Hand-over note after the customer visit

The customer makes cleaning equipment and leases it to airports and care homes. They want a wheeled, two-armed service robot that disinfects handrails and door handles with a UV-C lamp on one arm and fetches and opens things with a gripper on the other. It charges itself at a dock. They plan 100 a year and want robot and dock to cost about 25,000 euros to build.

What it must do:
- Lift 3.6 kg in the gripper at full reach, and stand firm with that load held out in any direction.
- Grip with the hand level, 300 mm in front of its base, from 350 to 1,350 mm above the floor.
- Hold bottles and handles up to 55 mm across.
- Run 9 hours at an average of 130 W, and recharge within 8 hours from a wall socket.
- Travel at 0.8 m/s or more, over 8 mm thresholds and 1:12 ramps.

Limits:
- Parked height 1,250 mm at most. It must pass a 700 mm doorway with its arms folded.
- Robot and dock together 70 kg at most, so that two people can load them into a van.
- The lamp takes tubes with four-pin G10q caps (IEC 60061), which the customer stocks. Surfaces in its light must stand UV-C.

Safety: it works among the public, indoors. Where parts of the trunk close on each other, 25 mm must stay open for a finger (ISO 13854). When someone hits the stop button or the power fails, neither the arms nor the held object may drop. One person must then be able to roll the robot away while its arms stay put.

Service: cleaners swap a whole tool with one hand key.

---

**What the loads ask**

The payload sets the arm. With 330 mm from shoulder to elbow, 230 to the wrist and 255 to the middle of the grip, 3.6 kg hangs 815 mm out: 3.6 x 9.81 x 0.815 = 28.8 N m at the shoulder, 17.1 at the elbow and 9.0 at the wrist. With the arm's own weight I estimate 53, 25 and 11 N m, still to be tested.

**Why the shoulders ride on a lift**

The shoulder sits 252 mm behind the base's front, so the target lies 552 mm ahead of it. From the wrist to the middle of the grip, a level hand takes 255 mm of that, and the straight arm then reaches 475 mm up or down. A fixed shoulder would have to be at least 875 mm high for the top target and at most 825 for the bottom one. A slightly longer arm closes that gap, but works fully stretched at both ends and loads a shoulder that has 2 N m to spare. A shoulder fixed at 1,018 mm makes the robot 1,375 mm tall. So the shoulders travel 250 mm, from 768 to 1,018.

A 100 W motor drives a 12 x 5 ball screw through a 2:1 belt. The rated 680 N at 60 mm/s is 41 W. Torso, head, arms and payload weigh about 310 N. A 1 N m brake keyed to the screw holds 2π x 1 / 0.005 = 1,257 N, even with a broken belt. The torso runs on two 15 mm rails on an 80 x 40 x 5 aluminium box column. Its carriages stand 95 mm apart, so the loaded arm's 53 N m alone puts about 280 N on each, and such carriages are rated in kilonewtons.

**A waist that can't bite**

Plain tubes hide the lift: a 150 mm standing tube, and a cuff that slides over it with 1.2 mm play. If the cuff closed on a ledge, a finger would meet the torso's weight and the screw's force. The foot therefore flares out of the deck and runs out against the tube 29.9 mm below the lowered rim. With the 3 mm buffer flat and 1 mm of scatter, 25.9 mm remain. Raised, cuff and tube still overlap by 32 mm.

**Seven joints an arm, three sizes**

Each joint is a frameless motor, a hollow strain wave gear with its own crossed roller bearing, and a spring-applied brake. Planetary gearmotors would leave the wires outside, where rolls of up to 170 degrees each way would wind them up.

- Shoulder pitch and swing: 0.46 N m x 160 x 0.75 = 55 N m. The next size down gives 27, less than the payload alone asks.
- Arm roll and elbow: 0.30 x 120 x 0.75 = 27 N m.
- Forearm roll, wrist bend and tool roll: 0.15 x 100 x 0.75 = 11 N m.

The brakes hold 160, 72 and 30 N m at the outputs. All fourteen joints use the same design of board, encoder rings and wire guide, which serves the cost aim.

The links are L-shaped A356 castings, heat treated, with milled seats. Milling them from solid would turn most of each block into chips, and 200 a year of each shape carries a wax tool.

**A grip that outlasts the power**

A 2.5 N m worm-geared servo turns one steel finger lever 3:1, and that lever's teeth turn the other. About 7 N m, shared by two fingers at 53 mm, presses with 65 N each. The V in each finger spreads this over two pads: 149 N in all on a thin handle, and about 120 N on a 55 mm bottle, where the fingers stand open. The 35 N payload therefore needs a friction of 0.3 at most. The worm doesn't run back, so the grip holds without power. With the pads in the V, a 28.5 mm radius still bears on their faces: 57 mm across.

**Lamp and tool change**

Two 9 W tubes with G10q caps lie in a bent aluminium reflector behind a quartz pane. The bezel is sealed with metal-flake paint, because bare nylon would age in the light. Four screws in the back free the front for new tubes. UV-C burns eyes and skin, so before release the lamp needs a cut-off that acts as soon as someone comes near, from behind too. The safe distance has to be worked out, and busy corridors will take longer. Each tool plugs over a 48 mm spigot with sprung contacts. Two M4 screws under soft thumb pads hold it.

**Six wheels on an uneven floor**

Two driven 150 mm wheels steer and push. If all six wheels were fixed to the chassis, an 8 mm threshold under the front pair would lift the driven pair 8 x 142 / 342 = 3.3 mm off the floor. So each drive wheel shares a rocker with a rear omni wheel, 46 mm ahead of the pivot and 96 behind. The robot's own weight presses the tyres down, without springs. Omni wheels need no room to swivel, so the front pair can stand in the corners.

Two drives of 6.8 N m push with 2 x 6.8 / 0.075 = 181 N. A 1:12 ramp asks 61 x 9.81 / 12 = 50 N. The rockers let the drive wheel rise by 6.5 degrees and sink by 4.5. An 8 mm threshold asks 4.5 upward, and ramp ends ask about 4 each way.

**Energy and the stop**

The battery gives 44.4 V x 27 Ah = 1,199 Wh, or 9.2 hours at 130 W. It lies low at the back. A 6 A charger refills it in 27 / 6 = 4.5 hours plus the final taper. The dock's contacts stay dead until a magnet in the robot closes a reed switch.

The stop button has two loops, each opening one of two switches in series. A separate line from the battery feeds three release buttons: one frees only the wheels' brakes, and the others one arm each.

**Wires through moving joints**

An arm's motors and tool draw 350 W / 44.4 V = 7.9 A. One chain of fine-stranded wires runs from board to board through PTFE-lined tubes, held on both sides of each joint. Two trunks climb the lift in hanging loops with 500 mm of free length.

**Processes at 100 a year**

The cost aim rules out a mould for every cover. Most covers and brackets are sintered PA12, which needs no tool and allows deep screw wells. Injection moulds are kept for the chest, the back, the shoulder caps and a few small pieces such as the forehead window; two cap shapes serve both shoulders. Base shell, deck and dock shell are thermoformed ABS, with draft, and their openings are cut afterwards. The folded sleeves are moulded EPDM. Joint housings and shafts are turned. The 5 mm steel chassis is laser cut. Gears, motors, brakes, bearings, rails, screw, sensors and computer are bought.

**Assembly and service**

Joint modules are built and tested first. The lift is bolted to the chassis, then wheels, bumpers, boards and sensors follow. Base shell and deck drop over the column before the shoulders go on. Chest, back housing and head follow. Each arm is built on the bench from the shoulder crank to the tool, threading its wires as it goes. It is then bolted to its shoulder, and the shoulder's flap and caps come last. The battery slides out through a rear door, and the deck, with its studs, pulls out of rubber grommets by hand.

**Check against the brief**

- 3.6 kg at full reach: to be tested. The wrist has no margin over its rating; if its load proves higher than estimated, it needs the 27 N m joint.
- Standing firm: to be tested forward and sideways, where I estimate 39 N m (with both arms out in front) and 47 N m in hand. Missed to the rear: with the load stretched fully back the robot settles onto its rocker stops, and with the lamp arm back as well it would tip. The controller must keep the centre of mass 30 mm ahead of the pivots. That limit doesn't give the firm stand the brief asks for, so before release each rocker needs a lock that holds it, even without power, while an arm reaches back. The robot then tips only over its rear wheels, 96 mm behind the pivots; whether that is enough for both arms at once has to be tested.
- Level grip from 350 to 1,350 mm: met. By its length the arm reaches 293 to 1,493, but toward the lower figure the edge of the base gets in its way. At 350 the forearm's axis still passes 74 mm from that edge, and its cover takes about 50.
- 55 mm objects: met, 57, with little to spare.
- 9 hours: met only by a new battery, 9.2, with almost no reserve for ageing. A loss of 3% already misses them, so the robot needs a larger battery, sized for what it loses over its service life. Recharge: met with the present battery, about 5 hours switched off, and 6 to 7 with the computer running; to be worked out again for the larger one.
- Speed: met, 0.96 m/s. Thresholds and ramps: to be tested.
- Parked height: met, 1,125 mm. Doorway: met, about 540 mm over the elbows.
- Mass: met, 60.5 kg estimated with the dock.
- Finger gap: met, 29.9 mm, and 25.9 at worst.
- Stop and power loss: brakes and worm hold the arms and the object; to be tested. Rolling away: provided for after a stop, but missed with a flat battery, because the wheels' brakes need its current to open. Before the robot is released, a small second battery must be added to feed the release buttons; its size has to be worked out from the brakes' current, and it needs charging and checking.
- G10q tubes: met for the cap, whose four 2.35 mm pins fit the holder. The lamp is drawn for tubes 136 mm long and 22 mm across; the customer still has to say whether those in stock match. UV-C resistance of the paint: to be tested.
- Disinfection: not shown. The dose that reaches a handrail, and from it the lamp's distance and pace, must be worked out and then tested.
- Safe among the public: missed, until the lamp goes out when someone comes near, the base senses who is straight behind it, and the rockers lock while an arm reaches back. How hard a moving arm can strike or squeeze someone is open too: limits for its speed and force must be worked out.
- Tool swap: met, two screws and one key.
- Cost: not costed, so a priced parts list must still show whether 25,000 euros are enough. Shared joint parts, three joint sizes and few moulds serve it.

One more trade-off: the laser scanner looks out through the gap under the deck, but the lift hides what is straight behind. The other distance sensors in the base look forward, and the head turns only 90 degrees each way. Someone who comes from straight behind meets only the touch-sensitive edges, and in the middle not even these: 120 mm around the charging contacts feel nothing. Before release, a distance sensor in the base's back must close that gap and stop the robot in time. The battery's door fills the middle of the back, so the sensor's place has to be worked out; its field has to be tested, also on the way into the dock. The model still lacks this sensor, the lamp's cut-off, the rocker locks, the larger main battery and the small second one.

design.py (build123d, millimetres) builds the pieces and their assembly, and ends with product, the parts list, where each made piece names the folder of its shop programs. Part 1 of 6:

FILE: design.py
import functools
import math
from bisect import bisect
from collections import defaultdict, namedtuple
from itertools import accumulate

from build123d import *


# ---------------------------------------------------------------- Axes
SHOULDER_X, SHOULDER_Y, SHOULDER_Z = 186, 5, 768
UPPER_ARM, FOREARM = 330, 230
NECK_Y, EAR_Y, EAR_Z = -50, -72, 1012
WAIST_Y = -15
LIFT_STROKE = 250
ELBOW_BEND, WRIST_BEND = 100, 61
ARM_AXES = ("shoulder pitch", "shoulder swing", "arm roll", "elbow", "forearm roll", "wrist bend", "tool roll")
ARM_LINKS = ("shoulder", "arm root", "upper arm", "forearm", "wrist", "cuff", "hand")
ARM_RANGES = ((-60, 180), (-10, 110), (-120, 120), (0, 135), (-150, 150), (-90, 90), (-170, 170))  # from a hanging arm
ARM_SPEEDS = (55, 55, 80, 80, 120, 120, 120)
PARKED = {"left": (-17, -2, -5, ELBOW_BEND, 89, WRIST_BEND, 49), "right": (-6, 5, 18, ELBOW_BEND, 23, WRIST_BEND, 0)}
LAMP_TURN = 90  # the lamp shines the way that a thumb pad faces

# ---------------------------------------------------------------- Skins
WALL, SEAM, BOND = 2.5, 0.6, 0.1
# Upright rows: z, half width, front y, back y, fullness (back, front), and y of the widest place where it leaves the seam
HEAD_ROWS = [(-100, 48, -62, 50, (2.2, 2.2)), (-62, 63, -74, 72, (2.2, 2.4)), (-40, 73, -81, 84, (2.2, 2.6)), (-15, 79, -87, 88, (2.3, 2.9)),
             (20, 81, -92, 85, (2.3, 3.2)), (55, 78, -97, 70, (2.2, 3.4), -5), (82, 69, -100, 46, (2.1, 3.3), -21), (113, 54, -98, 20, (2, 3), -37)]
HEAD_ENDS = dict(start=(20, "cap"), end=(14, "cap"))
TORSO_TOP = 896
TORSO_ROWS = [(572, 104, -126, 96, (3, 2.8)), (592, 108, -133, 110, (3.5, 2.8)), (620, 108, -133, 148, (4.5, 2.8)), (665, 108, -138, 175, (5, 2.8)),
              (720, 109, -154, 183, (5, 2.8)), (790, 109, -170, 184, (5, 2.8)), (840, 109, -164, 181, (5, 2.8)), (868, 108, -154, 166, (5, 2.8)),
              (887, 104, -141, 128, (5, 2.8)), (TORSO_TOP, 93, -127, 76, (5, 2.8))]
TORSO_ENDS = dict(end=(1, "flat"))
UPPER_ROWS = [(-245, 51, -42, 52, 2.4), (-233, 51, -42, 52, 2.4), (-195, 51, -46, 53, 2.3), (-145, 49, -48, 50, 2.1), (-112, 47, -47, 47, 2)]
FORE_ROWS = [(-154, 50, -49, 50, 2), (-138, 52, -47, 51, 2.2), (-114, 53, -43, 51, 2.5), (-90, 54.5, -43, 51.5, 2.6), (-66, 55.5, -43, 52.5, 2.7)]
CUFF_ROWS = [(-120, 45, -45, 45, 2), (-113, 46.5, -45, 45, 2.1), (-104, 51, -45.5, 45.5, 2.9), (-78, 52, -45.5, 45.5, 3)]
# Shoulder cap, outward from the swing axis: x, half height, half depth
CAP_ROWS = [(-59, 112, 112), (-45, 117, 113.5), (-26, 123, 115), (-5, 126, 114), (20, 121, 106), (42, 105, 90), (58, 81, 68), (70, 46, 39), (75, 14, 12)]
DRUM_R, DRUM_X, DRUM_EDGE, DRUM_BLEND = 110, 113, (2.5, 1.3), (1.5, 3.5)  # its edge, and its root on the chest, are rounded outside and inside
BASE_FRONT, BASE_REAR, BASE_FRONT_HALF, BASE_REAR_HALF, BASE_CORNER = -238, 222, 204, 232, 42
BASE_RIM_Z, BASE_TOP_Z, BASE_DRAFT, BASE_EDGE, BASE_WALL = 95, 298, 2.5, 14, 3.4
DECK_Z, DECK_HIGH, DECK_WALL = 308, 12, 2.8
DECK_EDGE = [(0, -205), (52, -191), (98, -150), (135, -95), (182, -5), (211, 100), (211, 165), (178, 203), (90, 208), (0, 208)]

# ---------------------------------------------------------------- Screws
# Cap screws are of class 12.9. Screws that hold metal to metal and the lift screw's nut go in with medium threadlocker.
PITCH = {2: 0.4, 2.5: 0.45, 3: 0.5, 4: 0.7, 5: 0.8, 6: 1, 8: 1.25, 10: 1.5}
CLEAR = {2: 2.4, 2.5: 2.9, 2.9: 3.3, 3: 3.4, 4: 4.5, 5: 5.5, 6: 6.6}
CAP_HEAD = {2: 3.8, 2.5: 4.5, 3: 5.5, 4: 7, 5: 8.5, 6: 10, 8: 13}
TAPPING, PILOT = 2.9, 2.3  # thread-forming screws of the covers, and their pilot hole
WELL_FLOOR, DRAFT = 3, 0.01  # under the covers' screws; slope of moulded faces
X, Y, Z = Vector(1, 0, 0), Vector(0, 1, 0), Vector(0, 0, 1)
CUT, KEEP = Mode.SUBTRACT, Mode.INTERSECT

# ---------------------------------------------------------------- Joint modules
# z runs from the output face to the rear. The rated torque is the motor's, times the ratio, at 75% efficiency; the peak stays within the driver's 2.5 A.
# Each brake, times the ratio, holds two and a half times the stretched arm with its payload.
# The output's encoder ring is the only magnet near the board, and gives the angle at power-up; the motor's ring is read by light.


class Joint(namedtuple("Joint", "gear ratio rated peak housing flange pcd screw output out_pcd out_screw out_count link gear_len pilot stator stack winding air rotor_bore holding")):
    nose = property(lambda j: j.link + 1)
    face = property(lambda j: j.nose + GEAR_FLANGE)
    seat = property(lambda j: j.face + MOTOR_FLANGE)
    stack_end = property(lambda j: j.gear_len + 1 + (j.winding + j.stack) / 2)
    brake = property(lambda j: j.gear_len + j.winding + 2)
    brake_d = property(lambda j: j.stator - 4)
    floor = property(lambda j: j.brake + BRAKE_LEN)
    back = property(lambda j: j.floor + REAR_WALL)
    board = property(lambda j: j.back + ENCODER_ROOM)
    tube_len = property(lambda j: SPIGOT_LEN + j.board + BOARD)
    mounts = property(lambda j: circle_of(j.pcd / 2, 4, 45))
    keepers = property(lambda j: circle_of(j.pcd / 2, 2))
    bolts = property(lambda j: circle_of(j.out_pcd / 2, j.out_count, 180 / j.out_count))
    pin = property(lambda j: (j.out_pcd / 2, 0))


LARGE = Joint(20, 160, 55, 72, 70, 90, 81, 4, 62, 48, 4, 6, 8, 33, 64, 60, 11, 19, 43, 33, 1)
MEDIUM = Joint(17, 120, 27, 47, 60, 80, 71, 3, 52, 40, 4, 4, 8, 29, 54, 50, 9, 16, 35, 26, 0.6)
SMALL = Joint(14, 100, 11, 24, 52, 70, 62, 3, 44, 32, 3, 4, 6, 26, 44, 40, 10, 15, 25.5, 17, 0.3)
ARM_JOINTS = (LARGE, LARGE, MEDIUM, MEDIUM, SMALL, SMALL, SMALL)
MOTOR_WATTS, TOOL_WATTS, VOLTS = {LARGE: 70, MEDIUM: 50, SMALL: 30}, 20, 44.4
GEAR_FLANGE, MOTOR_FLANGE, REAR_WALL, ENCODER_ROOM, ENCODER_BORE = 7, 4, 6, 6, 40.6
OUTPUT_LEN, SPIGOT, SPIGOT_LEN, SINK = 10, 18, 2, 4
BRAKE_LEN, HUB_D, HUB_FLATS = 10, 19, 16.5
JOURNAL, SHAFT_BORE, SHAFT_GRIP, TUBE_D, TUBE_END, TUBE_BORE = 15, 12, 9, 11, 10, 8
LINER = (TUBE_BORE + 0.1, 7.3)  # PTFE, pushed into each cable tube: the wires twist in it and touch no metal
PIN_LEN, PIN_OUT, PIN_SLIP = 10, 4, 0.06  # a dowel is pressed into each link, and slips into its gear to clock it
CODE_WHEEL, MAGNET_RING = (25.6, 0.3, 2.2), (18, 2.6, 5.1)  # diameter, and both faces from the housing's back
MAGNET_SENSOR_R = 11.2  # two sensors face each other across the ring, in 42 to 103 mT; their mean cancels its run-out
GUIDE_D, GUIDE_HIGH, GUIDE_STEP, GUIDE_POST, GUIDE_HEAD = 14, 2.6, 0.6, 7, (5.4, 1)
BEARING_D, BEARING_W = 24, 5  # 6802
BRAKE_SCREW_R, BOARD_SCREW_R = 15, 22.5
BOARD, BOARD_D, BOARD_BORE, SPACER = 1.6, 51.6, 12, 6
SOCKET_R, MOTOR_LEAD_ANGLE, BRAKE_LEAD_ANGLE, BRAKE_LEAD_R = 17, 45, 152, 16
SOCKET_ANGLES = {"J1": 232, "J2": 308, "J3": 88, "J4": 124}  # bus in, bus out, motor, brake

# ---------------------------------------------------------------- Arm links
# A casting with its outer corner on the y axis. The hub leg lies on z = 0 and takes a gear's output; the ring leg lies on x = 0 and holds the next module.
# The leg across the limb is its foot, the other its back. A shell of radius shell_r stands on the foot and joins the back:
# it reaches so far from the back, is so high there, and slopes up to so high at the back.
Link = namedtuple("Link", "thick wide hub hub_at hub_r ring ring_at cable_at shell_r shell")
SHOULDER_CARRIER = Link(8, 80, LARGE, 35, 41, LARGE, 76, None, 41, (46, 10, 56))
SHOULDER_CRANK = Link(8, 56, LARGE, 110, 32, MEDIUM, 44, 55, 35.5, (62, 16, 60))
ELBOW_CARRIER = Link(8, 50, MEDIUM, 35, 29, MEDIUM, 200, None, 29, (50, 70, 160))
ELBOW_CRANK = Link(8, 32, MEDIUM, 142, 27, SMALL, 44, 52, 31, (52, 24, 80))
WRIST_CARRIER = Link(6, 46, SMALL, 34, 24, SMALL, 70, None, 24, (42, 12, 40))
WRIST_CRANK = Link(6, 32, SMALL, 104, 23, SMALL, 41, 44, 31, (48, 12, 66))
LINK_WALL, LINK_BLEND, LINK_FLARE, LINK_SKIM, CABLE_HOLE, BUSH_BORE = 3, 1.5, 85, 0.8, 10, 8.4
CRANK_PAD, PAD_RUN_OUT, WIRE_GROOVE = 5, 24, 6  # a crank is thicker outside where it passes over its carrier
# The shoulder carrier's ring is wider, and its shell runs on as a rim beside the module's flange, which slopes out between these places from the axis.
RIM_OUT, RIM_HIGH, RIM_RUN_OUT = 3.5, 8, (-10, 14)

# ---------------------------------------------------------------- Arm covers
RING_FROM, RING_R, RING_WEB = -72, CAP_ROWS[0][1], SHOULDER_CARRIER.thick - SHOULDER_CARRIER.ring_at
CAP_SCREW_X, CAP_SEATS, CAP_POST, CAP_PLAY = -6, [(70, 70), (84, -52)], (13, 8), 0.2  # the seats: y, z
SLOT_HALF, SLOT_TOP = 52.5, 100  # the arm swings out through this slot, which a soft flap shuts
ARCH_TOP, ARCH_R, FLAP_ROOT = -76, 120, (60, 0, 72)
# A beaded tongue behind the flap's root is screwed down between a bracket and a bar. Below the root the flap is thinned, so that it curls.
TONGUE_X, TONGUE_HALF, TONGUE_Z, TONGUE_BEAD, TONGUE_SQUEEZE = 27, 30, (77, 80), 3, 0.4
FLAP_BAND_Z, FLAP_THIN = (36, FLAP_ROOT[2] - 2), 1.4
CLAMP_HALF, CLAMP_THICK, CLAMP_SCREW, BRACKET_SCREWS_Z = 41, 5, (35, 36.5), (66, 84)
RING_SCREW_Y, RING_SCREW_Z, RING_PAD = -22, 28, 5
UPPER_SCREW_Z, FORE_SCREW_Z = -225, (-121, -137)
UPPER_BAND_Z, GROOVE = -128, (1, 0.6)
DIMPLE, DIMPLE_AT, NOTCH_Y, NOTCH_Z, FORE_SLIT_Z = (8, 3), (17, -156), (-24, -2), (-236, -233), (-124, -114)  # the dimple: half axes; x, z
CUFF_VENTS, CUFF_VENT_PITCH, CUFF_VENT_Z = 9, 6, (-114, -104)
SCOOP_R, SCOOP_AT = 70, (-80, -48)  # the round cut by which the forearm cover gives way to the upper arm at full bend: y, z
COLLAR_R, COLLAR_TO, SLEEVE_SEAT = (49.5, 48.2), 48, 7  # radii at its top and at its lower end, which lies so far above the wrist axis
SLEEVE_WALL = 1.1
# The elbow sleeve: bend, distance of the crook from the arm's middle, folds in the bend, depth of the folds (at the sides, inside and outside the bend), swell over the joint.
# A hoop is its half width, depth inside the bend, depth outside it and fullness. Each limb has its hoop at the crook, then, with their distance
# from the axis, those where a fold ends, and the rim.
Sleeve = namedtuple("Sleeve", "bend crook folds deep swell upper lower")
ELBOW_SLEEVE = Sleeve(ELBOW_BEND, 55, 4, (2, 10, 5), (6, 2, 3, 0.4),
                      [(55, 39, 52, 2.7), (75, 52, 39, 51, 2.5), (84.5, 48.4, 39.4, 49.4, 2.4), (93, 48.4, 39.4, 49.4, 2.4)],
                      [(51.4, 39, 46, 2.8), (76, 50.8, 39, 45.4, 2.8), (86, 50.2, 40.2, 45.8, 2.5), (114, 50.4, 40.4, 48.4, 2.5)])
# The wrist sleeve's folds fan out evenly. Its rows: share of the way from collar to cuff, half width, half depth, fullness.
WRIST_FOLDS, WRIST_FOLD_DEEP, WRIST_CREST, WRIST_CROOK_SAG = 10, (3.5, 10, 4.5), 0.64, 4  # the crest takes this share of a fold
WRIST_ROWS = [(0, 47.7, 47.7, 2), (0.12, 52.5, 44, 2.9), (0.25, 54, 42, 4), (0.5, 54, 42, 4), (0.8, 53, 43, 3.4), (1, 51.5, 45, 3)]

# ---------------------------------------------------------------- Hands; z from the wrist axis
FLANGE_Z, COUPLING_D, COUPLING_LEN, COUPLING_SINK = -122, 48, 14, 8
TOOL_FACE, TOOL_SCREW_Z, TOOL_SCREW_SEAT, TOOL_PIN_ANGLE = FLANGE_Z - COUPLING_LEN, -131, 32, 90
TOOL_BOARD, TOOL_BOARD_HOLES, TOOL_PINS = (36, 22), [(14, 0), (-14, 0)], (10.2, 5.1, 5)
TOOL_BOARD_Z, THUMB_PAD = TOOL_FACE - TOOL_PINS[2] - BOARD, (16, 14, 3)
TOOL_R, TOOL_FROM, TOOL_SEAM, TOOL_FLOOR, TOOL_LIP = 44, -121, -143, 10, 12
PIVOT_Y, PIVOT_Z, LEVER_HALF = 12, -195, 3
KNUCKLE, KNUCKLE_TOP, KNUCKLE_RELIEF = (24, 52, 14), -11, 8  # radius, width and edge of the barrel by which each finger rolls in the hood's mouth
HOOD_END, HOOD_ROUND, HOOD_MOUTH, HOOD_NOTCH = -208, 12, (54, 73, 15), (22, 28)
GUARD, GUARD_Y, GUARD_WALL = (21.4, 22, 1), 38.5, 2  # a rubber face on the floor of each notch, which shuts the gears in
CHEEK_X, CHEEK_THICK, CHEEK_HALF, CHEEK_TIP, CHEEK_SCREW_Y, CHEEK_NOTCH = 10.5, 7, 25, 9, 19, (-3, 20, 9)  # the notch for the plug: y, width, depth
FINGER_MODULE, FINGER_TEETH, FINGER_OPENS, FINGER_SHAFT, TANG = 1.5, 16, 45, 8, (7, 42)
FINGER_PIN_LEN, FINGER_PIN_FLOAT = 18, 1  # each pin is shut in between the servo's case and the floor of its seat in the outer cheek
FINGER_PIN_SEAT = FINGER_PIN_LEN + FINGER_PIN_FLOAT - (2 * CHEEK_X - CHEEK_THICK)
# The servo's pinion turns a sector on one lever, 3 to 1: 2.5 N m at its 25 mm worm wheel give 7 N m at the fingers.
PINION_TEETH, SECTOR_TEETH, PINION_SHIFT, WORM_CASE_R, SERVO_PILOT = 8, 24, 0.4, 15, 17
PINION_Z = PIVOT_Z + FINGER_MODULE * (PINION_TEETH + SECTOR_TEETH) / 2
FINGER_ROWS = [(-79, 23, 0), (-74, 27, 7), (-64, 31.5, 15), (-52, 35, 21), (-42, 36, 21.5), (-32, 35, 14), (-24, 31.5, 6), (-18, 27.5, 1.5), (-14, 24, -1)]  # z from the pivot, half width, back
FINGER_CORE, FINGER_CORE_AT = (16, 38), (8, -45)  # each finger is hollow behind its lever: diameter, length; y, z
TANG_ROOM, TANG_PIN, TANG_PIN_Z = 0.25, (3, 20), -25  # a spring pin keeps each finger on its lever
FINGER_FACE, PAD, TIP_PAD = -10, (40, 16, 2), (36, 8, 2)
HOLLOW_Z, HOLLOW_HALF, HOLLOW_DEEP = -53, 16, 9
SERVO_SCREWS = [(-1.5, -162), (-12, -175)]  # y, z
# The lamp box from its back to its front: y, half width, near end, far end, corner radius
LAMP_ROWS = [(-52, 50, -180, -394, 10), (-49, 56, -174, -400, 15), (-41, 60, -172, -404, 18), (26, 63, -180, -411, 14), (42, 56, -189, -406, 8)]
LAMP_BACK, LAMP_FRONT, LAMP_NECK = LAMP_ROWS[0][0], LAMP_ROWS[-1][0], -192
LAMP_MID, BEZEL, BEZEL_HIGH, BEZEL_LEAN, THROAT, THROAT_Y = -302, (100, 200), 13, 3, (78, 174), LAMP_FRONT - 2
REFLECTOR_HALF, REFLECTOR_Y, REFLECTOR_LEN, REFLECTOR_SHEET, REFLECTOR_BEND = 43, -12, 180, 1, 2
TUBE_X, TUBE_Y, UV_TUBE_D, UV_TUBE_LEN, HOLDER_Z = 19, 8, 22, 136, (LAMP_MID + 83, LAMP_MID + 63)
REFLECTOR_SCREWS, BALLAST_SCREWS, SUPPORT_Z = (LAMP_MID + 73, LAMP_MID - 79), (LAMP_MID + 43, LAMP_MID - 59), (LAMP_MID - 59, LAMP_MID - 69)
BALLAST_Y, PANE = -40, 1.5
BEZEL_SCREW, BEZEL_LEG = (36, -14, 94), (12, 7)  # x, y, and z from the lamp's middle; four screws in the back let the front off for new tubes
TUBE_PINS, TUBE_PIN = (7.9, 6.35), (2.35, 7)  # cap G10q of IEC 60061

# ---------------------------------------------------------------- Neck and head; the head's sizes count from the tilt axis
SERVO_D, SERVO_LEN, SERVO_FLANGE, SERVO_SEAT, SERVO_PCD, SERVO_OUT, SERVO_OUT_PCD, SERVO_BORE = 46, 38, 62, 8, 54, 36, 27, 16
PAN_Z, TILT_X, YOKE_PLATE, HEAD_ARM = 892, 34, (897, 901), 7
YOKE_FOOT, YOKE_GUSSET = 8, 45
PAN_RANGE, TILT_RANGE = (-90, 90), (-20, 40)
COLLAR_FOOT_R, COLLAR_WAIST_R, HEAD_SWEEP = 67, 59, 107
STAND_FOOT, CHEST_SCREW = (39, -27), (72, -62)
HEAD_SEAM = [(0, -120), (0, 30), (-24, 130)]  # y, z
VISOR, VISOR_Z, EYE_X, EYE_D = (124, 56), 6, 30, 30
WINDOW_HALF, WINDOW_SILL, WINDOW_TOP = 62, (44, 55), (85, 99)  # heights at the corners and in the middle
WINDOW_GATE_Z = 50
TEMPLE_SLIT = (-62, -60.5), (56, 74)  # y, z
EAR_R, EAR_FROM, EAR_TO, LIGHT_RING = 47, 62, 95, (78, 56)
FACE_PLATE_Y, FACE_SCREW, SKULL_SCREW = (-52, -48), (50, 39), (54, 34)
EYE_BOARD, EYE_BOARD_Y, EYE_BOARD_HOLES = (108, 46), -60, [(49, 0), (-49, 0)]
CAMERA_Y, CAMERA_Z, CAMERA_SCREW_X, CAMERA_DEEP, LENSES_X = -64, 68, 38, 25, (-32, -14, 14, 32)

# ---------------------------------------------------------------- Torso
FRAME_HALF, FRAME_Y, FRAME_Z, FRAME_WALL = 90, (-44, 60), (708, 828), 8  # a length of 180 x 120 x 8 box
FRAME_EDGES = (FRAME_Z[0] + FRAME_WALL / 2, FRAME_Z[1] - FRAME_WALL / 2)
MAST_SCREW_X, HANGER_X, TRAY_SCREW_X, ARM_CABLE_HOLE = (10, 30), 68, 55, (13, -6)
TRAY_Y, TRAY_HALF, TRAY_TOP_Y, TRAY_Z, TRAY_SHEET, TRAY_BEND = 76, 74, 146, (658, 842), 3, 4
COMPUTER_HALF, COMPUTER_Z, COMPUTER_DEEP, COMPUTER_SCREWS = 48, (690, 800), 62, [(40, 684), (40, 806)]
FAN_Y, FAN_Z, FAN, FAN_PITCH, FAN_HOLE = 119, 765, 50, 40, 42
BACK_SCREWS, WAIST_SCREW = [(26, 832), (26, 668)], (88, 604)  # x, z
HUB_BOARD, HUB_BOARD_Y, HUB_BOARD_HOLES = (150, 52), 32, [(70, 0), (-70, 0), (0, 0)]
HUB_SOCKETS = {"J1": (54, -19), "J2": (14, -21), "J3": (-14, -21), "J4": (36, 18), "J5": (-8, 20), "J6": (64, 19), "J7": (-64, 19), "J8": (-32, -21), "J9": (32, -21),
               "J10": (-54, -20), "J11": (-32, 20)}
STOP_Y, STOP_Z, STOP_CUP = 116, 870, 76
RELEASE_Y, RELEASE_Z, RELEASE_CUP = 179, 670, 34
RELEASES = [(0, RELEASE_Z), (54, 716), (-54, 716)]  # x, z; each arm has its own button, in reach of one who holds that arm
HATCH_TOP, HATCH_HALF, HATCH_FOOT, HATCH_SILL = 861, 40, 68, 594
VENT_Y, VENT_Z, VENT_PITCH, VENTS, VENT_FAN = 157, 718, 5.6, 24, (83, 693)
SPEAKER_Z = 770  # it sounds through the open seam of the chest panel
# The cuff rises with the torso and widens into the skirt. Its rim slides on the plain standing tube and closes on no ledge: the foot flares
# out of the deck and runs out against that tube, further below the lowered rim than the 25 that ISO 13854 leaves for a finger.
WAIST_R, WAIST_RIM_Z, WAIST_GROOVE_Z, WAIST_FLARE_R = 77.6, 386, 445, 85.6
WAIST_FINGER_ROOM = 30
WAIST_FOOT_EDGE = 0.8  # the flare ends in the thinnest wall that prints
SKIRT_ROWS = [(518, 97, -99, 99, 2.2), (582, 99.5, -106, 106, 2.6)]
WAIST_TUBES, WAIST_TOP, WAIST_WALL, WAIST_PLAY = (75, 82), 668, 2, 1.2  # radii of the standing and the rising tube

# ---------------------------------------------------------------- Lift
CHASSIS_Z = (112, 117)
COLUMN_HALF, COLUMN_Y, COLUMN_WALL, COLUMN_TOP = 40, (-28, 11), 5, 702
COLUMN_SKIM, DATUM_X, DATUM_Z = 1, (12.5, 16.5), 290  # the front is faced; the strip that is left lines up the first rail
RAIL_X, RAIL_Z, RAIL_LEN, RAIL_PITCH, RAIL_HEIGHT = 24, 300, 400, 40, 16
RAIL_HOLES = range(20, RAIL_LEN, RAIL_PITCH)
CARRIAGE_Z, CARRIAGE_HOLES = (330, 425), [(x, z) for x in (-12.5, 12.5) for z in (-10, 10)]
MAST_Y, MAST_LOW = (FRAME_Y[0] - 10, FRAME_Y[0]), 306
SCREW_Y, SCREW_D, SCREW_LEAD, SCREW_TOP = -69, 12, 5, 655
NUT_BLOCK_Z, NUT_BLOCK_HALF, NUT_D, NUT_PCD, NUT_BLOCK_SCREWS = (358, 398), 23, 24, 32, [(18, 379), (18, 391)]
RIB_X, RIB_SECTION, RIB_Z = 21, (10, 20), (402, 740)
RIB_SCREWS = range(RIB_Z[0] + 7, RIB_Z[1], 54)
BUFFER_Z, STOP_BLOCK, STOP_SCREWS, STOP_SINK, BUFFER = 365, (14, 30), (-8, 8), 4.5, 3
END_STOPS_Z = BUFFER_Z - STOP_BLOCK[1] - BUFFER, BUFFER_Z + LIFT_STROKE + STOP_BLOCK[1] + BUFFER
DRIVE_PLATE_Z, DRIVE_PLATE_X, LIFT_MOTOR_X, MOTOR_PITCH, MOTOR_PILOT = (160, 180), (-108, 36), -74.4, 47, 25
BELT_TAKE_UP = 1  # the motor shifts this far each way, to tension the belt
THRUST_BEARING, THRUST_SEAT, THRUST_SHOULDER = (10, 30, 14), 30.04, 25  # 3200, bonded in
PULLEY_Z, PULLEY_TEETH, BELT_PITCH, BELT_WIDE = 134, (40, 20), 3, 9
FOOT, FOOT_BOLT, FOOT_SCREW = (60, 40, 6), (28, 22), (28, 46)
PLATE_SCREW_X, CRUSH_SLEEVE = 26, (12, 7, COLUMN_Y[1] - COLUMN_Y[0] + COLUMN_SKIM - 2 * COLUMN_WALL - 0.15)
PULLEY_FLAT = 3.5  # from the axis of an 8 mm shaft
SCREW_BRAKE, SCREW_BRAKE_PCD = (56, 28), 48  # it holds the screw itself, whatever becomes of the belt
WINDING_HOLE = 10  # from below, a 4 mm key winds a dead lift up against that brake
CLIP_REACH, CLIP_BORE = 17, 7
COLUMN_CLIPS, MAST_CLIPS = [(22, 340), (22, 470), (22, 575), (31, 600)], [(33, 690), (33, 800)]

# ---------------------------------------------------------------- Base
WHEEL_D, WHEEL_X, WHEEL_Y, AXLE_D = 150, (166, 200), 20, 12
# Each swing arm is a rocker with a drive wheel ahead of its pivot and an omni wheel behind it: the tyres take half the weight, and all six wheels stay down.
ARM_X, ARM_PIVOT, ARM_STOP, ARM_PIN, REAR_WHEEL_Y = (149, 159), (66, 56), (-34, 62), 8, 162  # pivot and stop: y, z
PIVOT_BUSH, BUSH_FLANGE, PIVOT_SLEEVE, PIVOT_WASHER = (16, 18, 12), (24, 1), 32.2, 2
BUMP, DROOP = 6.5, 4.5  # degrees as the drive wheel rises and sinks: enough for a 10 mm step and both ends of a 1:12 ramp
DRIVE_D, DRIVE_LEN, DRIVE_PCD, DRIVE_PILOT = 52, 125, 40, 28
BLOCK_X, BLOCK_SCREWS_X = (117.9, 147.9), (124, 140)
# Omni wheels need no room to swivel, so they stand in the corners. With an arm stretched out, the controller holds the base to 0.25 m/s;
# within 0.3 m of anything, to 0.1 m/s, from which it stops inside the safety edges' crown. It keeps the centre of mass 30 ahead of the pivots.
OMNI_AT, OMNI_D, OMNI_ROW, OMNI_ROLLERS, ROLLER_R, ROLLER_LEN = (152, -180), 100, 11.5, 4, 11, 42
FORK_GAP, FORK_SHEET, FORK_BEND, FORK_LEN, FORK_TIP, FORK_SCREWS = 50, 3, 4.5, 45, 12, [(13, 13), (13, -13)]
CHASSIS_FRONT = -205
BATTERY_HALF, BATTERY_Y, BATTERY_Z, BATTERY_RUNNER = 120, (88, 208), (121, 273), (16, 11.8)
BATTERY_STUD, BATTERY_SCREW, BATTERY_NOTCH = (128, 98), (128, 198), (50, 30, 30)
DOOR, DOOR_Z, DOOR_SHEET, DOOR_SCREWS = (324, 176), 195, 2, [(152, 70), (152, -55)]
DOORWAY_Z, DOORWAY_Y, DOORWAY_RUN, DOORWAY_CUTTER = (112, 278), 252, 184, 125  # a disc cutter sweeps the doorway out
GRIP_AT, GRIP_CUP, GRIP_RIM, GRIP_DEEP = (135, 238), (70, 31), (88, 46), 12
POWER_BOARD, POWER_BOARD_AT = (140, 116), (116, -141)
POWER_BOARD_HOLES = [(x, y) for x in (-65, 65) for y in (-53, 53)]
POWER_SOCKETS = {"J1": (42, 48), "J2": (58, 34), "J3": (-56, -2), "J4": (-56, -16), "J5": (-56, 12), "J6": (-50, 43), "J7": (34, -51), "J8": (-48, -51), "J9": (14, -51),
                 "J10": (-54, 27), "J11": (-58, -34), "J12": (-20, -51), "J13": (-30, -51), "J14": (-30, -41), "J15": (-40, -41)}
DRIVE_CABLE_HOLE = (18, -122)
POSTS, POST_D = [(186, 176), (100, 36)], 14
DECK_STUDS, GROMMET_BORE, GROMMET_HOLE, GROMMET_LIP = [(150, 105), (105, -40)], 8, 12, 2
BUMPER_Z, BUMPER_OUT, BUMPER_TUCK, BUMPER_WALL, BUMPER_SEAM_Y = (26, BASE_RIM_Z - 1.5), 5, 3, 3, -168  # the skirt tucks under and reaches down over the wheels
EDGE_Z, EDGE_CROWN, REAR_SEAM_Y, REAR_EDGE_FROM = (59, 89), 4, 170, 60  # the safety edges are let into the skirt, and give by their crown
EDGE_LEAD_X, LUG_WIDE, LUG_LOW, LUG_HEEL = 76, 10, 80, 30
FRONT_LUGS, SIDE_LUGS, TAIL_LUG = [(16, -194), (116, -194)], [(188, -96), (198, 107), (52, 200), (144, 200)], (20, 200)
TAIL_HALF, CONTACT_X, CONTACT_Z, CONTACT_STUD, CONTACT_RELIEF = 42, 22, 70, 16, (3.8, 1.6)
RING_TERMINAL, NUT_M5 = 0.8, 4.7
TERMINAL_Y = BASE_REAR + BUMPER_OUT - 3 - NUT_M5  # each terminal lies between two nuts
SMILE_HALF, SMILE_TOP, SMILE_LOW, SMILE_SKIN = 178, 284, 188, 1.9
FUNNEL, FUNNEL_Z, FLOOR_CAMERA_Y, FLOOR_CAMERA_Z = (86, 80), 240, -202, 260
FUNNEL_THROAT, LENS_HOOD = (34, 30), 8
FUNNEL_SAW = (20, 17.5)
RANGE_X, RANGE_Z, RANGE_WINDOW = 106, 260, (36, 20)
SONAR_BAR, SONAR_Z, SONAR_FACE, SONAR_X, SONAR = (352, 40), 116, -243, (-122, 0, 122), (52, 26, 9)  # the face lies behind the safety edge's crown
CARRIER_Y, CARRIER_FOOT, SCANNER_Y, SCANNER_Z = (-182, -176), (27, -165), -150, 274
POWER_BUTTON = (-168, 136)

# ---------------------------------------------------------------- Dock
DOCK_LEFT, DOCK_WING, DOCK_FRONT, DOCK_FACE, DOCK_BACK, DOCK_Z = -514, (-494, -424), 146, 268, 305, (2, 330)
DOCK_APEX, DOCK_RIGHT = -215, 66  # the end behind the robot
DOCK_DRAFT, DOCK_EDGE, DOCK_WALL, DOCK_SHEET = 1.5, 6, 2.7, 2
DOCK_BLOCKS_X, DOCK_BLOCK_IN = (-460, 10), 14
CHARGER_X, CHARGER_Z = -440, (70, 250)
NOSE_Y = BASE_REAR + BUMPER_OUT + 9
REED, REED_Z = (6, 19), CONTACT_Z + 13  # the charger's output is dead until the robot's magnet closes this switch
ANCHOR_X, ANCHOR_HALF, ANCHOR_SCREW, ANCHOR_HOLE = (-400, -50), 30, (18, 26), 36

# ---------------------------------------------------------------- Sockets of bought units (mouth, way out, row of pins) and tie mounts
PORTS = {"gripper": ((-17, PIVOT_Y - 28, -166), -Y, X), "ballast": ((16, -28, BALLAST_SCREWS[0] - 7), Z, X), "camera": ((-15, 0, 0), Y, X),
         "supply": ((36, 98, COMPUTER_Z[1]), Z, X), "usb": ((-39, 96, COMPUTER_Z[1]), Z, X), "sound": ((-24, 111, COMPUTER_Z[1]), Z, X),
         "charger": ((CHARGER_X + 48, DOCK_BACK - 30, 130), X, Z), "enable": ((CHARGER_X + 48, DOCK_BACK - 30, 100), X, Z),
         "battery": ((BATTERY_HALF - BATTERY_NOTCH[0], BATTERY_Y[1] - 15, BATTERY_Z[1] - 15), X, Y), "floor usb": ((-39, 107, COMPUTER_Z[1]), Z, X)}
SENSOR_PORT, SONAR_PORT_X, SERVO_PORT_R, BUTTON_LEN = (8, -12, -14), 6, 16, 24
PLUGS = {"JST GH 4": (6.4, 4.4, 3), "JST PH 2": (6, 4.7, 4.5), "JST PH 4": (10, 4.7, 4.5), "USB-C": (8.6, 2.8, 6.5), "XT30": (10.4, 5.4, 6),
         "XT60": (16, 7.8, 8), "Micro-Fit 2x5": (16.1, 7.1, 6)}
MOUNT_HIGH, CHASSIS_MOUNTS = 3.5, [(128, -10, 1), (14, -50, 0), (10, 85, 0), (0, 150, 0)]  # x, y, on top

PAYLOAD_KG, TOOL_POINT_Z, UNDOCK = 3.6, -255, 350


# ---------------------------------------------------------------- Lofted skins


def section(x, y0, y1, z0, z1, n, mid, slope, side):
    """The outline across X at x: y0 to y1 wide at height mid, z0 to z1 high. n: 2 an ellipse, 3 full, 6 nearly square; (above, below) if they differ. Both halves lean in from mid by slope, the draft."""
    y, half, edges = (y0 + y1) / 2, (y1 - y0) / 2, []
    for high, power in zip((z1 - mid, z0 - mid), n if isinstance(n, tuple) else (n, n)):
        if abs(high) < 1e-6:
            edges.append(Edge.make_line((x, y1, mid), (x, y0, mid)))
            continue
        lean = min(slope * abs(high), 0.6 * half)
        turns = [k * math.pi / 400 for k in range(401)]
        rise = [abs(math.sin(t)) ** (2 / power) if 0 < k < 400 else 0 for k, t in enumerate(turns)]
        fine = [Vector(x, y + (half - lean * r) * math.copysign(abs(math.cos(t)) ** (2 / power), math.cos(t)), mid + high * r) for t, r in zip(turns, rise)]
        run = [0, *accumulate((b - a).length for a, b in zip(fine, fine[1:]))]
        spots = [(bisect(run, s := run[-1] * k / 12) - 1, s) for k in range(1, 12)]
        points = [fine[0], *(fine[i] + (fine[i + 1] - fine[i]) * ((s - run[i]) / (run[i + 1] - run[i])) for i, s in spots), fine[-1]]
        ways = [Vector(0, -lean, way * high).normalized() * (run[-1] / 12) for way in (1, -1)]
        edges.append(Edge.make_spline(points, ways, parameters=list(range(13)), scale=False))
    return Wire([edges[side < 0], Edge.make_line((x, y0, mid), (x, y1, mid))] if side else edges)


def rounded(s, depth, how):
    """Rows that close the end s over depth: a crowned "cap", or "flat" with an edge of that radius."""
    x, y0, y1, z0, z1, n, mid = s
    y, out = (y0 + y1) / 2, []
    for f in (0.12, 0.2, 0.3, 0.4, 0.5, 0.6, 0.7, 0.8, 0.87, 0.93, 0.97, 0.99, 1):
        size, edge, rise = (f, 0, f * f) if how == "cap" else (1, abs(depth) * (1 - f), 1 - math.sqrt(1 - f * f))
        out.append((x + depth * rise, y + (y0 - y) * size + edge, y + (y1 - y) * size - edge, mid + (z0 - mid) * size + edge, mid + (z1 - mid) * size - edge, n, mid))
    return out


def even(rows):
    """Rows at even steps, on curves that pass through the given ones and never overshoot them: a loft through uneven sections bulges."""
    flat = [(*r[:5], *(r[5] if isinstance(r[5], tuple) else (r[5], r[5])), r[6]) for r in rows]
    steps = [math.hypot(b[0] - a[0], max(abs(v - u) for u, v in zip(a[1:5], b[1:5]))) for a, b in zip(flat, flat[1:])]
    rates = [[(v - u) / h for u, v in zip(a, b)] for a, b, h in zip(flat, flat[1:], steps)]
    slopes = [rates[0], *([2 * p * q / (p + q) if p * q > 0 else 0 for p, q in zip(a, b)] for a, b in zip(rates, rates[1:])), rates[-1]]
    out, count = [], min(max(round(sum(steps) / 15), 20), 40)
    for i in range(count):
        s, k = i * sum(steps) / (count - 1), 0
        while k < len(steps) - 1 and s > steps[k]:
            s, k = s - steps[k], k + 1
        t, h = s / steps[k], steps[k]
        r = [(1 + 2 * t) * (1 - t) ** 2 * a + t * (1 - t) ** 2 * h * p + t * t * (3 - 2 * t) * b + t * t * (t - 1) * h * q for a, b, p, q in zip(flat[k], flat[k + 1], slopes[k], slopes[k + 1])]
        out.append((*r[:5], (r[5], r[6]), r[7]))
    return out


def laid(rows, wall, start, end, past):
    rows = [(*r[:5], r[5] if len(r) > 5 else 2.5, r[6] if len(r) > 6 else (r[3] + r[4]) / 2) for r in rows]
    if wall:
        slope = lambda k, i: (rows[min(k + 1, len(rows) - 1)][i] - rows[max(k - 1, 0)][i]) / (rows[min(k + 1, len(rows) - 1)][0] - rows[max(k - 1, 0)][0])
        rows = [(r[0], *(r[i] + wall * math.hypot(1, slope(k, i)) * (1 if i % 2 else -1) for i in range(1, 5)), *r[5:]) for k, r in enumerate(rows)]
    for way, how in ((1, start), (-1, end)):
        first, rest = (rows[0], rows[1:]) if way > 0 else (rows[-1], rows[-2::-1])
        first = (first[0] + way * (wall if how else -past * bool(wall)), *first[1:])
        rows = ((rounded(first, way * max(how[0] - wall, 1), how[1]) if how else [first]) + rest)[::way]
    return even(rows)


def body(rows, wall=0.0, start=None, end=None, side=0, past=1.0, draft=0.0, at=Plane.XY):
    """A smooth solid along X through rows (x, y0, y1, z0, z1, n, mid); n and mid may be left off; mid = z0 (a flat bottom) is for solid bodies with square ends only.
    start, end: (depth, "cap" or "flat") closes that end inside the first or last x, round or with an edge radius, and the next row lies further in than depth; None cuts it square and leaves it open.
    With wall: the room inside, which runs past an open end. side: 1 or -1 gives only what lies above or below mid; a room then reaches 1 past it, so that a half shell is the one less the other. at: where X, Y and Z lie."""
    rows = [(*r[:6], r[6] - side * bool(wall)) for r in laid(rows, wall, start, end, past)]
    near = [(rows[max(k - 1, 0)], rows[min(k + 1, len(rows) - 1)]) for k in range(len(rows))]
    steep = [min(math.hypot(1, max(abs(b[1] - a[1]), abs(b[2] - a[2])) / (b[0] - a[0])), 4) for a, b in near]
    return Solid.make_loft([at * section(*r, math.tan(math.radians(draft)) * s, side) for r, s in zip(rows, steep)])


UPRIGHT = Plane(origin=(0, 0, 0), x_dir=(0, 0, 1), z_dir=(0, 1, 0))
OUTWARD = Plane(origin=(0, 0, 0), x_dir=(1, 0, 0), z_dir=(0, 1, 0))


def upright(rows, seam_y, wall, side, **ends):
    """A skin along z, even about x = 0; side -1 is its front half and 1 its back half."""
    return body([(z, -w, w, front, back, n, *(widest or [seam_y])) for z, w, front, back, n, *widest in rows], wall, side=side, at=UPRIGHT, **ends)


@functools.cache
def head_skin(wall=0.0):
    return upright(HEAD_ROWS, 0, wall, 0, **HEAD_ENDS)


@functools.cache
def torso_skin(wall=0.0, side=0):
    return upright(TORSO_ROWS, SHOULDER_Y, wall, side, draft=0.6, **TORSO_ENDS)


@functools.cache
def cap_skin(wall=0.0, side=0):
    rows = [(x - wall * (x / CAP_ROWS[-1][0]) ** 3, wall - h, h - wall, wall - d, d - wall, 2 if x < -50 else 2.1, 0) for x, h, d in CAP_ROWS]
    rows[0] = (CAP_ROWS[0][0] - bool(wall), *rows[0][1:])
    return body([(*r[:6], -side * bool(wall)) for r in rows], side=side, draft=0.6, at=OUTWARD)


def base_plan(grow):
    """The base seen from above, at its rim."""
    with BuildSketch(mode=Mode.PRIVATE) as plan:
        Polygon((-BASE_FRONT_HALF - grow, BASE_FRONT - grow), (BASE_FRONT_HALF + grow, BASE_FRONT - grow),
                (BASE_REAR_HALF + grow, BASE_REAR + grow), (-BASE_REAR_HALF - grow, BASE_REAR + grow), align=None)
        fillet(plan.vertices(), BASE_CORNER + grow)
    return plan.sketch


@functools.cache
def base_skin(wall=0.0, below=0.0):
    with BuildPart(mode=Mode.PRIVATE) as skin:
        with BuildSketch(Plane.XY.offset(BASE_RIM_Z - below)):
            add(base_plan(-wall))
            if below:
                offset(amount=below * math.tan(math.radians(BASE_DRAFT)))
        extrude(amount=BASE_TOP_Z - wall - BASE_RIM_Z + below, taper=BASE_DRAFT)
        fillet(skin.faces().sort_by(Axis.Z)[-1].edges(), BASE_EDGE - wall)
    return skin.part


def deck_plan(inset):
    """The shield-shaped deck seen from above."""
    rim = Edge.make_spline([Vector(*p) for p in DECK_EDGE + [(-x, y) for x, y in DECK_EDGE[-2:0:-1]]], periodic=True)
    points = [rim @ (k / 48) + Z.cross(rim % (k / 48)) * inset for k in range(48)]
    return Face(Wire(Edge.make_spline(points, periodic=True, parameters=list(range(49)))))


@functools.cache
def deck_skin(wall=0.0):
    steps = ((DECK_Z - bool(wall), wall), (DECK_Z + 3.5 - 0.35 * wall, 0.4 + 0.95 * wall), (DECK_Z + 5.6 - 0.8 * wall, 2.2 + 0.6 * wall),
             (DECK_Z + DECK_HIGH - wall, 26 + 0.2 * wall))
    return Solid.make_loft([Pos(0, 0, z) * deck_plan(inset).outer_wire() for z, inset in steps], ruled=True)


def arm_frames(hand):
    """The frames of one arm's seven links as parked, after that of its mount. Each link hangs along its -z."""
    s, q = (1 if hand == "left" else -1), PARKED[hand]
    flip = 90 - 90 * s
    steps = [Pos(s * SHOULDER_X, SHOULDER_Y, SHOULDER_Z) * Rot(0, 0, flip), Rot(-s * q[0], 0, 0), Rot(0, -q[1], 0), Rot(0, 0, flip - s * q[2]),
             Pos(0, 0, -UPPER_ARM) * Rot(-q[3], 0, 0), Pos(0, 0, -FOREARM) * Rot(0, 0, -s * q[4]), Rot(-q[5], 0, 0), Rot(0, 0, LAMP_TURN * (s < 0) - s * q[6])]
    return list(accumulate(steps, lambda a, b: a * b))


# ---------------------------------------------------------------- Features
Bore = namedtuple("Bore", "at along d depth thread", defaults=(0,))


def circle_of(r, count, first=0):
    return [(r * math.cos(a), r * math.sin(a)) for a in (math.radians(first + 360 * k / count) for k in range(count))]


def polar(r, angle):
    return circle_of(r, 1, angle)[0]


def both(*points):
    """Points and their mirror images in x = 0."""
    return [(s * p[0], *p[1:]) for p in points for s in (1, -1)]


def block(xs, ys, zs):
    return Solid.make_box(*(abs(b - a) for a, b in (xs, ys, zs)), Plane((min(xs), min(ys), min(zs))))


def peg(at, along, d, length):
    return Solid.make_cylinder(d / 2, length, Plane(at, z_dir=along))


def slab(xs, ys, zs, mode=Mode.ADD):
    add(block(xs, ys, zs), mode=mode)


def rods(spots, along, d, length, mode=Mode.ADD):
    add([peg(at, along, d, length) for at in spots], mode=mode)


def spin(profile, mode=Mode.ADD):
    """Revolves an outline of (radius, z) about z."""
    revolve(Face(Wire.make_polygon([(r, 0, z) for r, z in profile])), Axis.Z, mode=mode)


def ring(outer, inner, z0, z1, mode=Mode.ADD):
    spin([(inner / 2, z0), (outer / 2, z0), (outer / 2, z1), (inner / 2, z1)], mode)


def drilled(spots, along, d, depth):
    return [Bore(Vector(at), along, d, depth) for at in spots]


def tapped(spots, along, size, length, blind=False):
    return [Bore(Vector(at), along, size, length + blind * math.ceil(3 * PITCH[size]), length) for at in spots]


def drill(holes):
    add([peg(h.at, h.along, h.d, h.thread or h.depth) for h in holes], mode=CUT)
    if cores := [peg(h.at, h.along, h.d - PITCH[h.d], h.depth) for h in holes if 0 < h.thread < h.depth]:
        add(cores, mode=CUT)


def threads(holes):
    return [{"male": False, "d": h.d, "pitch": PITCH[h.d], "from": h.at, "to": h.at + h.along * h.thread} for h in holes if h.thread]


def stud(size, start, end, pitch=None):
    return [{"male": True, "d": size, "pitch": pitch or PITCH[size], "from": (0, 0, start), "to": (0, 0, end)}]


def bosses(seats, outward, d=10):
    """Screw bosses that run from their seats out through a cover, with draft; they are taken from its room."""
    return [Solid.make_cone(d / 2, d / 2 + 200 * DRAFT, 200, Plane(at, z_dir=outward)) for at in seats]


def wells(seats, outward):
    """The way of a screw through each boss."""
    return [peg(at, outward, CLEAR[3], WELL_FLOOR) + bosses([Vector(at) + outward * WELL_FLOOR], outward, 6.4) for at in seats]


def screw_wells(seats, outward):
    add(wells(seats, outward), mode=CUT)


def plug_socket(kind, at, out, row=X):
    wide, high, deep = PLUGS[kind]
    add(Plane(at, x_dir=row, z_dir=out).location * block((-wide / 2, wide / 2), (-high / 2, high / 2), (-deep, 0)), mode=CUT)


def plain_ring(outer, inner, length):
    with BuildPart() as piece:
        ring(outer, inner, 0, length)
    return piece.part


def mirrored(shape, plane=Plane.YZ):
    with BuildPart() as piece:
        add(shape)
        mirror(about=plane, mode=Mode.REPLACE)
    return piece.part


def hex_socket(top, flats, depth):
    extrude(Face(Wire.make_polygon([(*p, top) for p in circle_of(flats / math.sqrt(3), 6)])), depth, dir=-Z, mode=CUT)

def make_cap_screw(d, length):
    with BuildPart() as screw:
        spin([(0, -length), (d / 2, -length), (d / 2, 0), (CAP_HEAD[d] / 2, 0), (CAP_HEAD[d] / 2, d), (0, d)])
        hex_socket(d, 0.8 * d, 0.55 * d)
    return screw.part


def make_button_screw(d, length):
    with BuildPart() as screw:
        spin([(0, -length), (d / 2, -length), (d / 2, 0), (0.95 * d, 0), (0.9 * d, 0.2 * d), (0.42 * d, 0.55 * d), (0, 0.55 * d)])
        hex_socket(0.55 * d, 0.62 * d, 0.35 * d)
    return screw.part


def make_tapping_screw(d, length):
    with BuildPart() as screw:
        spin([(0, -length), (0.3, -length), (d / 2, 0.8 * d - length), (d / 2, 0), (0.95 * d, 0), (0.95 * d, 0.48 * d), (0.62 * d, 0.83 * d), (0, 0.83 * d)])
        hex_socket(0.83 * d, 0.7 * d, 0.45 * d)
    return screw.part


def make_board_spacer():
    return plain_ring(6, 3.2, SPACER)


# ---------------------------------------------------------------- Joint modules


def output_holes(j):
    return tapped([(*p, 0) for p in j.bolts], Z, j.out_screw, OUTPUT_LEN - 1)


def brake_holes():
    return tapped([(*p, BRAKE_LEN) for p in circle_of(BRAKE_SCREW_R, 2, 90)], -Z, 2, 5)


def housing_holes(j):
    return (drilled([(*p, j.face) for p in j.mounts], Z, CLEAR[j.screw], MOTOR_FLANGE)
            + tapped([(*p, j.face) for p in j.keepers], Z, 3, MOTOR_FLANGE)
            + drilled([(*p, j.back) for p in circle_of(BRAKE_SCREW_R, 2, 90)], -Z, CLEAR[2], REAR_WALL)
            + drilled([(*polar(SOCKET_R, MOTOR_LEAD_ANGLE), j.back)], -Z, 6, REAR_WALL + BRAKE_LEN + 6)
            + drilled([(*polar(BRAKE_LEAD_R, BRAKE_LEAD_ANGLE), j.back)], -Z, 4, REAR_WALL)
            + tapped([(*p, j.board) for p in circle_of(BOARD_SCREW_R, 2)], -Z, 2, 5.5, blind=True))


def housing_profile(j):
    """Outside and bore of a motor housing, each from front to rear."""
    outside = [(j.flange / 2, j.face), (j.flange / 2, j.seat), (j.housing / 2 - 0.02, j.seat), (j.housing / 2 - 0.02, j.board - 0.6), (j.housing / 2 - 0.62, j.board)]
    bore = [(j.pilot / 2 + 0.5, j.face), (j.pilot / 2, j.face + 0.5), (j.pilot / 2, j.gear_len + 0.5), (j.stator / 2 + 0.525, j.gear_len + 0.5),
            (j.stator / 2 + 0.025, j.gear_len + 1), (j.stator / 2 + 0.025, j.stack_end), (j.stator / 2 - 1.2, j.stack_end), (j.stator / 2 - 1.2, j.floor),
            (BEARING_D / 2 + 0.3, j.floor), (BEARING_D / 2, j.floor + 0.3), (BEARING_D / 2, j.floor + BEARING_W), (BEARING_D / 2 - 1.3, j.floor + BEARING_W),
            (BEARING_D / 2 - 1.3, j.back), (ENCODER_BORE / 2, j.back), (ENCODER_BORE / 2, j.board)]
    return outside, bore


def shaft_profile(j):
    """Outside and bore of a rotor shaft: the wave generator's seat, the magnets' seat, the brake's hub, the rear journal. The seats have play for retaining compound."""
    front, rear, grip, seat = j.gear_len - SHAFT_GRIP, j.back + CODE_WHEEL[2], JOURNAL / 2 - 0.015, j.rotor_bore / 2 - 0.02
    outside = [(grip - 0.4, front), (grip, front + 0.4), (grip, j.gear_len), (seat - 0.4, j.gear_len), (seat, j.gear_len + 0.4), (seat, j.stack_end),
               (j.rotor_bore / 2 + 1.5, j.stack_end), (j.rotor_bore / 2 + 1.5, j.stack_end + 2), (HUB_D / 2, j.stack_end + 2), (HUB_D / 2, j.floor - 1),
               (HUB_FLATS / 2 - 0.1, j.floor - 1), (HUB_FLATS / 2 - 0.1, j.floor), (grip, j.floor), (grip, rear - 0.3), (grip - 0.3, rear)]
    return outside, [(SHAFT_BORE / 2, front), (SHAFT_BORE / 2, rear)]


def turn_up(profile):
    outside, bore = profile
    spin(outside + (bore[::-1] or [(0, outside[-1][1]), (0, outside[0][1])]))


def make_gear_housing(j):
    with BuildPart() as case:
        spin([(j.output / 2 + 0.3, 1), (j.housing / 2 - 0.5, 1), (j.housing / 2 - 0.02, 1.5), (j.housing / 2 - 0.02, j.nose), (j.flange / 2, j.nose), (j.flange / 2, j.face),
              (j.pilot / 2 - 0.02, j.face), (j.pilot / 2 - 0.02, j.gear_len), (j.pilot / 2 - 7.7, j.gear_len), (j.pilot / 2 - 7.7, OUTPUT_LEN + 0.3), (j.output / 2 + 0.3, OUTPUT_LEN + 0.3)])
        for spots, size in ((j.mounts, j.screw), (j.keepers, 3)):
            rods([(*p, j.nose) for p in spots], Z, CLEAR[size], GEAR_FLANGE, CUT)
            rods([(*p, j.nose) for p in spots], Z, CAP_HEAD[size] + 0.6, SINK, CUT)
    return case.part


def make_gear_output(j):
    with BuildPart() as disc:
        spin([(TUBE_END / 2 + 0.02, -SPIGOT_LEN), (SPIGOT / 2 - 0.5, -SPIGOT_LEN), (SPIGOT / 2 - 0.02, 0.5 - SPIGOT_LEN), (SPIGOT / 2 - 0.02, 0),
              (j.output / 2, 0), (j.output / 2, OUTPUT_LEN), (TUBE_END / 2 + 0.22, OUTPUT_LEN), (TUBE_END / 2 + 0.02, OUTPUT_LEN - 0.2)])
        drill(output_holes(j) + drilled([(*j.pin, 0)], Z, j.out_screw + PIN_SLIP, PIN_OUT + 1))
    return disc.part


def make_wave_generator(j):
    with BuildPart() as cam:
        spin([(SHAFT_BORE / 2, OUTPUT_LEN + 0.3), (j.pilot / 2 - 8, OUTPUT_LEN + 0.3), (j.pilot / 2 - 8, j.gear_len), (JOURNAL / 2 + 0.3, j.gear_len), (JOURNAL / 2, j.gear_len - 0.3),
              (JOURNAL / 2, j.gear_len - SHAFT_GRIP - 0.5), (SHAFT_BORE / 2, j.gear_len - SHAFT_GRIP - 0.5)])
    return cam.part


def make_motor_housing(j):
    with BuildPart() as housing:
        turn_up(housing_profile(j))
        drill(housing_holes(j))
    return housing.part


def make_rotor_shaft(j):
    with BuildPart() as shaft:
        turn_up(shaft_profile(j))
        with BuildSketch(Plane.XY.offset(j.brake)):
            Circle(HUB_D)
            Rectangle(HUB_FLATS, HUB_FLATS, mode=CUT)
        extrude(amount=BRAKE_LEN, mode=CUT)
    return shaft.part


def make_stator(j):
    with BuildPart() as stator:
        ring(j.stator, j.air, j.stack_end - j.stack, j.stack_end)
        chamfer(stator.edges().filter_by(GeomType.CIRCLE).group_by(SortBy.RADIUS)[-1], 0.3)
        ring(j.stator - 4, j.air + 1, j.gear_len + 1, j.brake - 1)
    return stator.part


def make_rotor(j):
    with BuildPart() as rotor:
        ring(j.air - 1, j.rotor_bore, j.stack_end - j.stack, j.stack_end)
        chamfer(rotor.edges().filter_by(GeomType.CIRCLE).group_by(SortBy.RADIUS)[0], 0.3)
    return rotor.part


def tube_profile(j):
    """A cable tube stops with one shoulder on the gear's output; the other carries the encoder ring, and the end behind it runs in the guide."""
    front, rear, seat, end, bore = -SPIGOT_LEN, j.board + BOARD, j.back + MAGNET_RING[1], TUBE_END / 2, TUBE_BORE / 2
    return ([(end - 0.3, front), (end, front + 0.3), (end, OUTPUT_LEN), (TUBE_D / 2, OUTPUT_LEN), (TUBE_D / 2, seat), (end, seat), (end, rear - 0.3), (end - 0.3, rear)],
            [(bore + 0.4, front), (bore, front + 1), (bore, rear - 1), (bore + 0.4, rear)])


def make_cable_tube(j):
    with BuildPart() as tube:
        turn_up(tube_profile(j))
    return tube.part


def make_tube_liner(j):
    return plain_ring(*LINER, j.tube_len)


def make_tube_guide():
    """It stands in the joint board: the tube's rear bearing, a still, round mouth for the wires, and a post whose head keeps their tie on."""
    spigot, bearing, mouth = BOARD_BORE / 2 - 0.04, TUBE_END / 2 + 0.1, TUBE_BORE / 2
    with BuildPart() as guide:
        spin([(bearing + 0.3, -2), (spigot - 0.3, -2), (spigot, -BOARD), (spigot, 0), (GUIDE_D / 2, 0), (GUIDE_D / 2, GUIDE_HIGH),
              (mouth, GUIDE_HIGH), (mouth, GUIDE_STEP), (bearing, GUIDE_STEP), (bearing, -BOARD)])
        fillet(guide.edges().filter_by(GeomType.CIRCLE).group_by(Axis.Z)[-1].sort_by(SortBy.RADIUS)[0], 1.5)
        rods([(mouth + 1.4, 0, 1)], Z, 2.4, GUIDE_POST - 1)
        for z, high in ((1, GUIDE_HIGH - 1), (GUIDE_POST, GUIDE_HEAD[1])):
            with BuildSketch(Plane((mouth + 1.4, 0, z))):
                SlotOverall(GUIDE_HEAD[0], 2.6, rotation=90)
            extrude(amount=high)
    return guide.part


def make_brake(j):
    with BuildPart() as brake:
        ring(j.brake_d, HUB_D + 1.5, 0, BRAKE_LEN)
        ring(25, HUB_D, 1.3, 3.7, CUT)
        with BuildSketch():  # way for the motor's leads
            SlotCenterPoint(polar(j.stator / 2 + 4, MOTOR_LEAD_ANGLE), polar(SOCKET_R + 1, MOTOR_LEAD_ANGLE), 9.6)
        extrude(amount=BRAKE_LEN, mode=CUT)
        drill(brake_holes())
    return brake.part


def make_brake_disc():
    with BuildPart() as disc:
        with BuildSketch(Plane.XY.offset(1.5)):
            Circle(12.2)
            Rectangle(HUB_FLATS + 0.1, HUB_FLATS + 0.1, mode=CUT)
        extrude(amount=2)
    return disc.part


def race(outer, inner, width, edge):
    """One ring of a ball bearing; edge 0 breaks its bore's corners, -1 its outside's."""
    with BuildPart() as piece:
        ring(outer, inner, 0, width)
        chamfer(piece.edges().filter_by(GeomType.CIRCLE).group_by(SortBy.RADIUS)[edge], 0.3)
    return piece.part


def make_rotor_bearing_outer_ring():
    return race(BEARING_D, 18.2, BEARING_W, -1)


def make_rotor_bearing_inner_ring():
    return race(17.9, JOURNAL, BEARING_W, 0)


def make_motor_encoder_ring():
    with BuildPart() as wheel:
        ring(CODE_WHEEL[0], JOURNAL + 0.02, *CODE_WHEEL[1:])
    return wheel.part


def make_output_encoder_ring():
    with BuildPart() as magnet:
        ring(MAGNET_RING[0], TUBE_END + 0.04, *MAGNET_RING[1:])
        chamfer(magnet.edges().filter_by(GeomType.CIRCLE), 0.2)
    return magnet.part


def joint_board_holes():
    return [(0, 0, BOARD_BORE), (*polar(SOCKET_R, MOTOR_LEAD_ANGLE), 6), (*polar(BRAKE_LEAD_R, BRAKE_LEAD_ANGLE), 4), *[(*p, 2.2) for p in circle_of(BOARD_SCREW_R, 2)]]


def make_joint_board():
    with BuildPart() as board:
        rods([(0, 0, 0)], Z, BOARD_D, BOARD)
        drill([Bore(Vector(x, y, 0), Z, d, BOARD) for x, y, d in joint_board_holes()])
    return board.part


def plain_board(size, holes):
    with BuildPart() as board:
        with BuildSketch():
            Rectangle(*size)
            with Locations(holes):
                Circle(1.6, mode=CUT)
        extrude(amount=BOARD)
    return board.part


def make_motor_housing_20():
    return make_motor_housing(LARGE)


def make_rotor_shaft_20():
    return make_rotor_shaft(LARGE)


def make_cable_tube_20():
    return make_cable_tube(LARGE)


def make_tube_liner_20():
    return make_tube_liner(LARGE)


def make_motor_housing_17():
    return make_motor_housing(MEDIUM)


def make_rotor_shaft_17():
    return make_rotor_shaft(MEDIUM)


def make_cable_tube_17():
    return make_cable_tube(MEDIUM)


def make_tube_liner_17():
    return make_tube_liner(MEDIUM)


def make_motor_housing_14():
    return make_motor_housing(SMALL)


def make_rotor_shaft_14():
    return make_rotor_shaft(SMALL)


def make_cable_tube_14():
    return make_cable_tube(SMALL)


def make_tube_liner_14():
    return make_tube_liner(SMALL)


# ---------------------------------------------------------------- Arm links
Leg = namedtuple("Leg", "plane at r bore joint")


def ring_radius(k):
    return k.ring.flange / 2 + 0.5 + RIM_OUT * (k is SHOULDER_CARRIER)
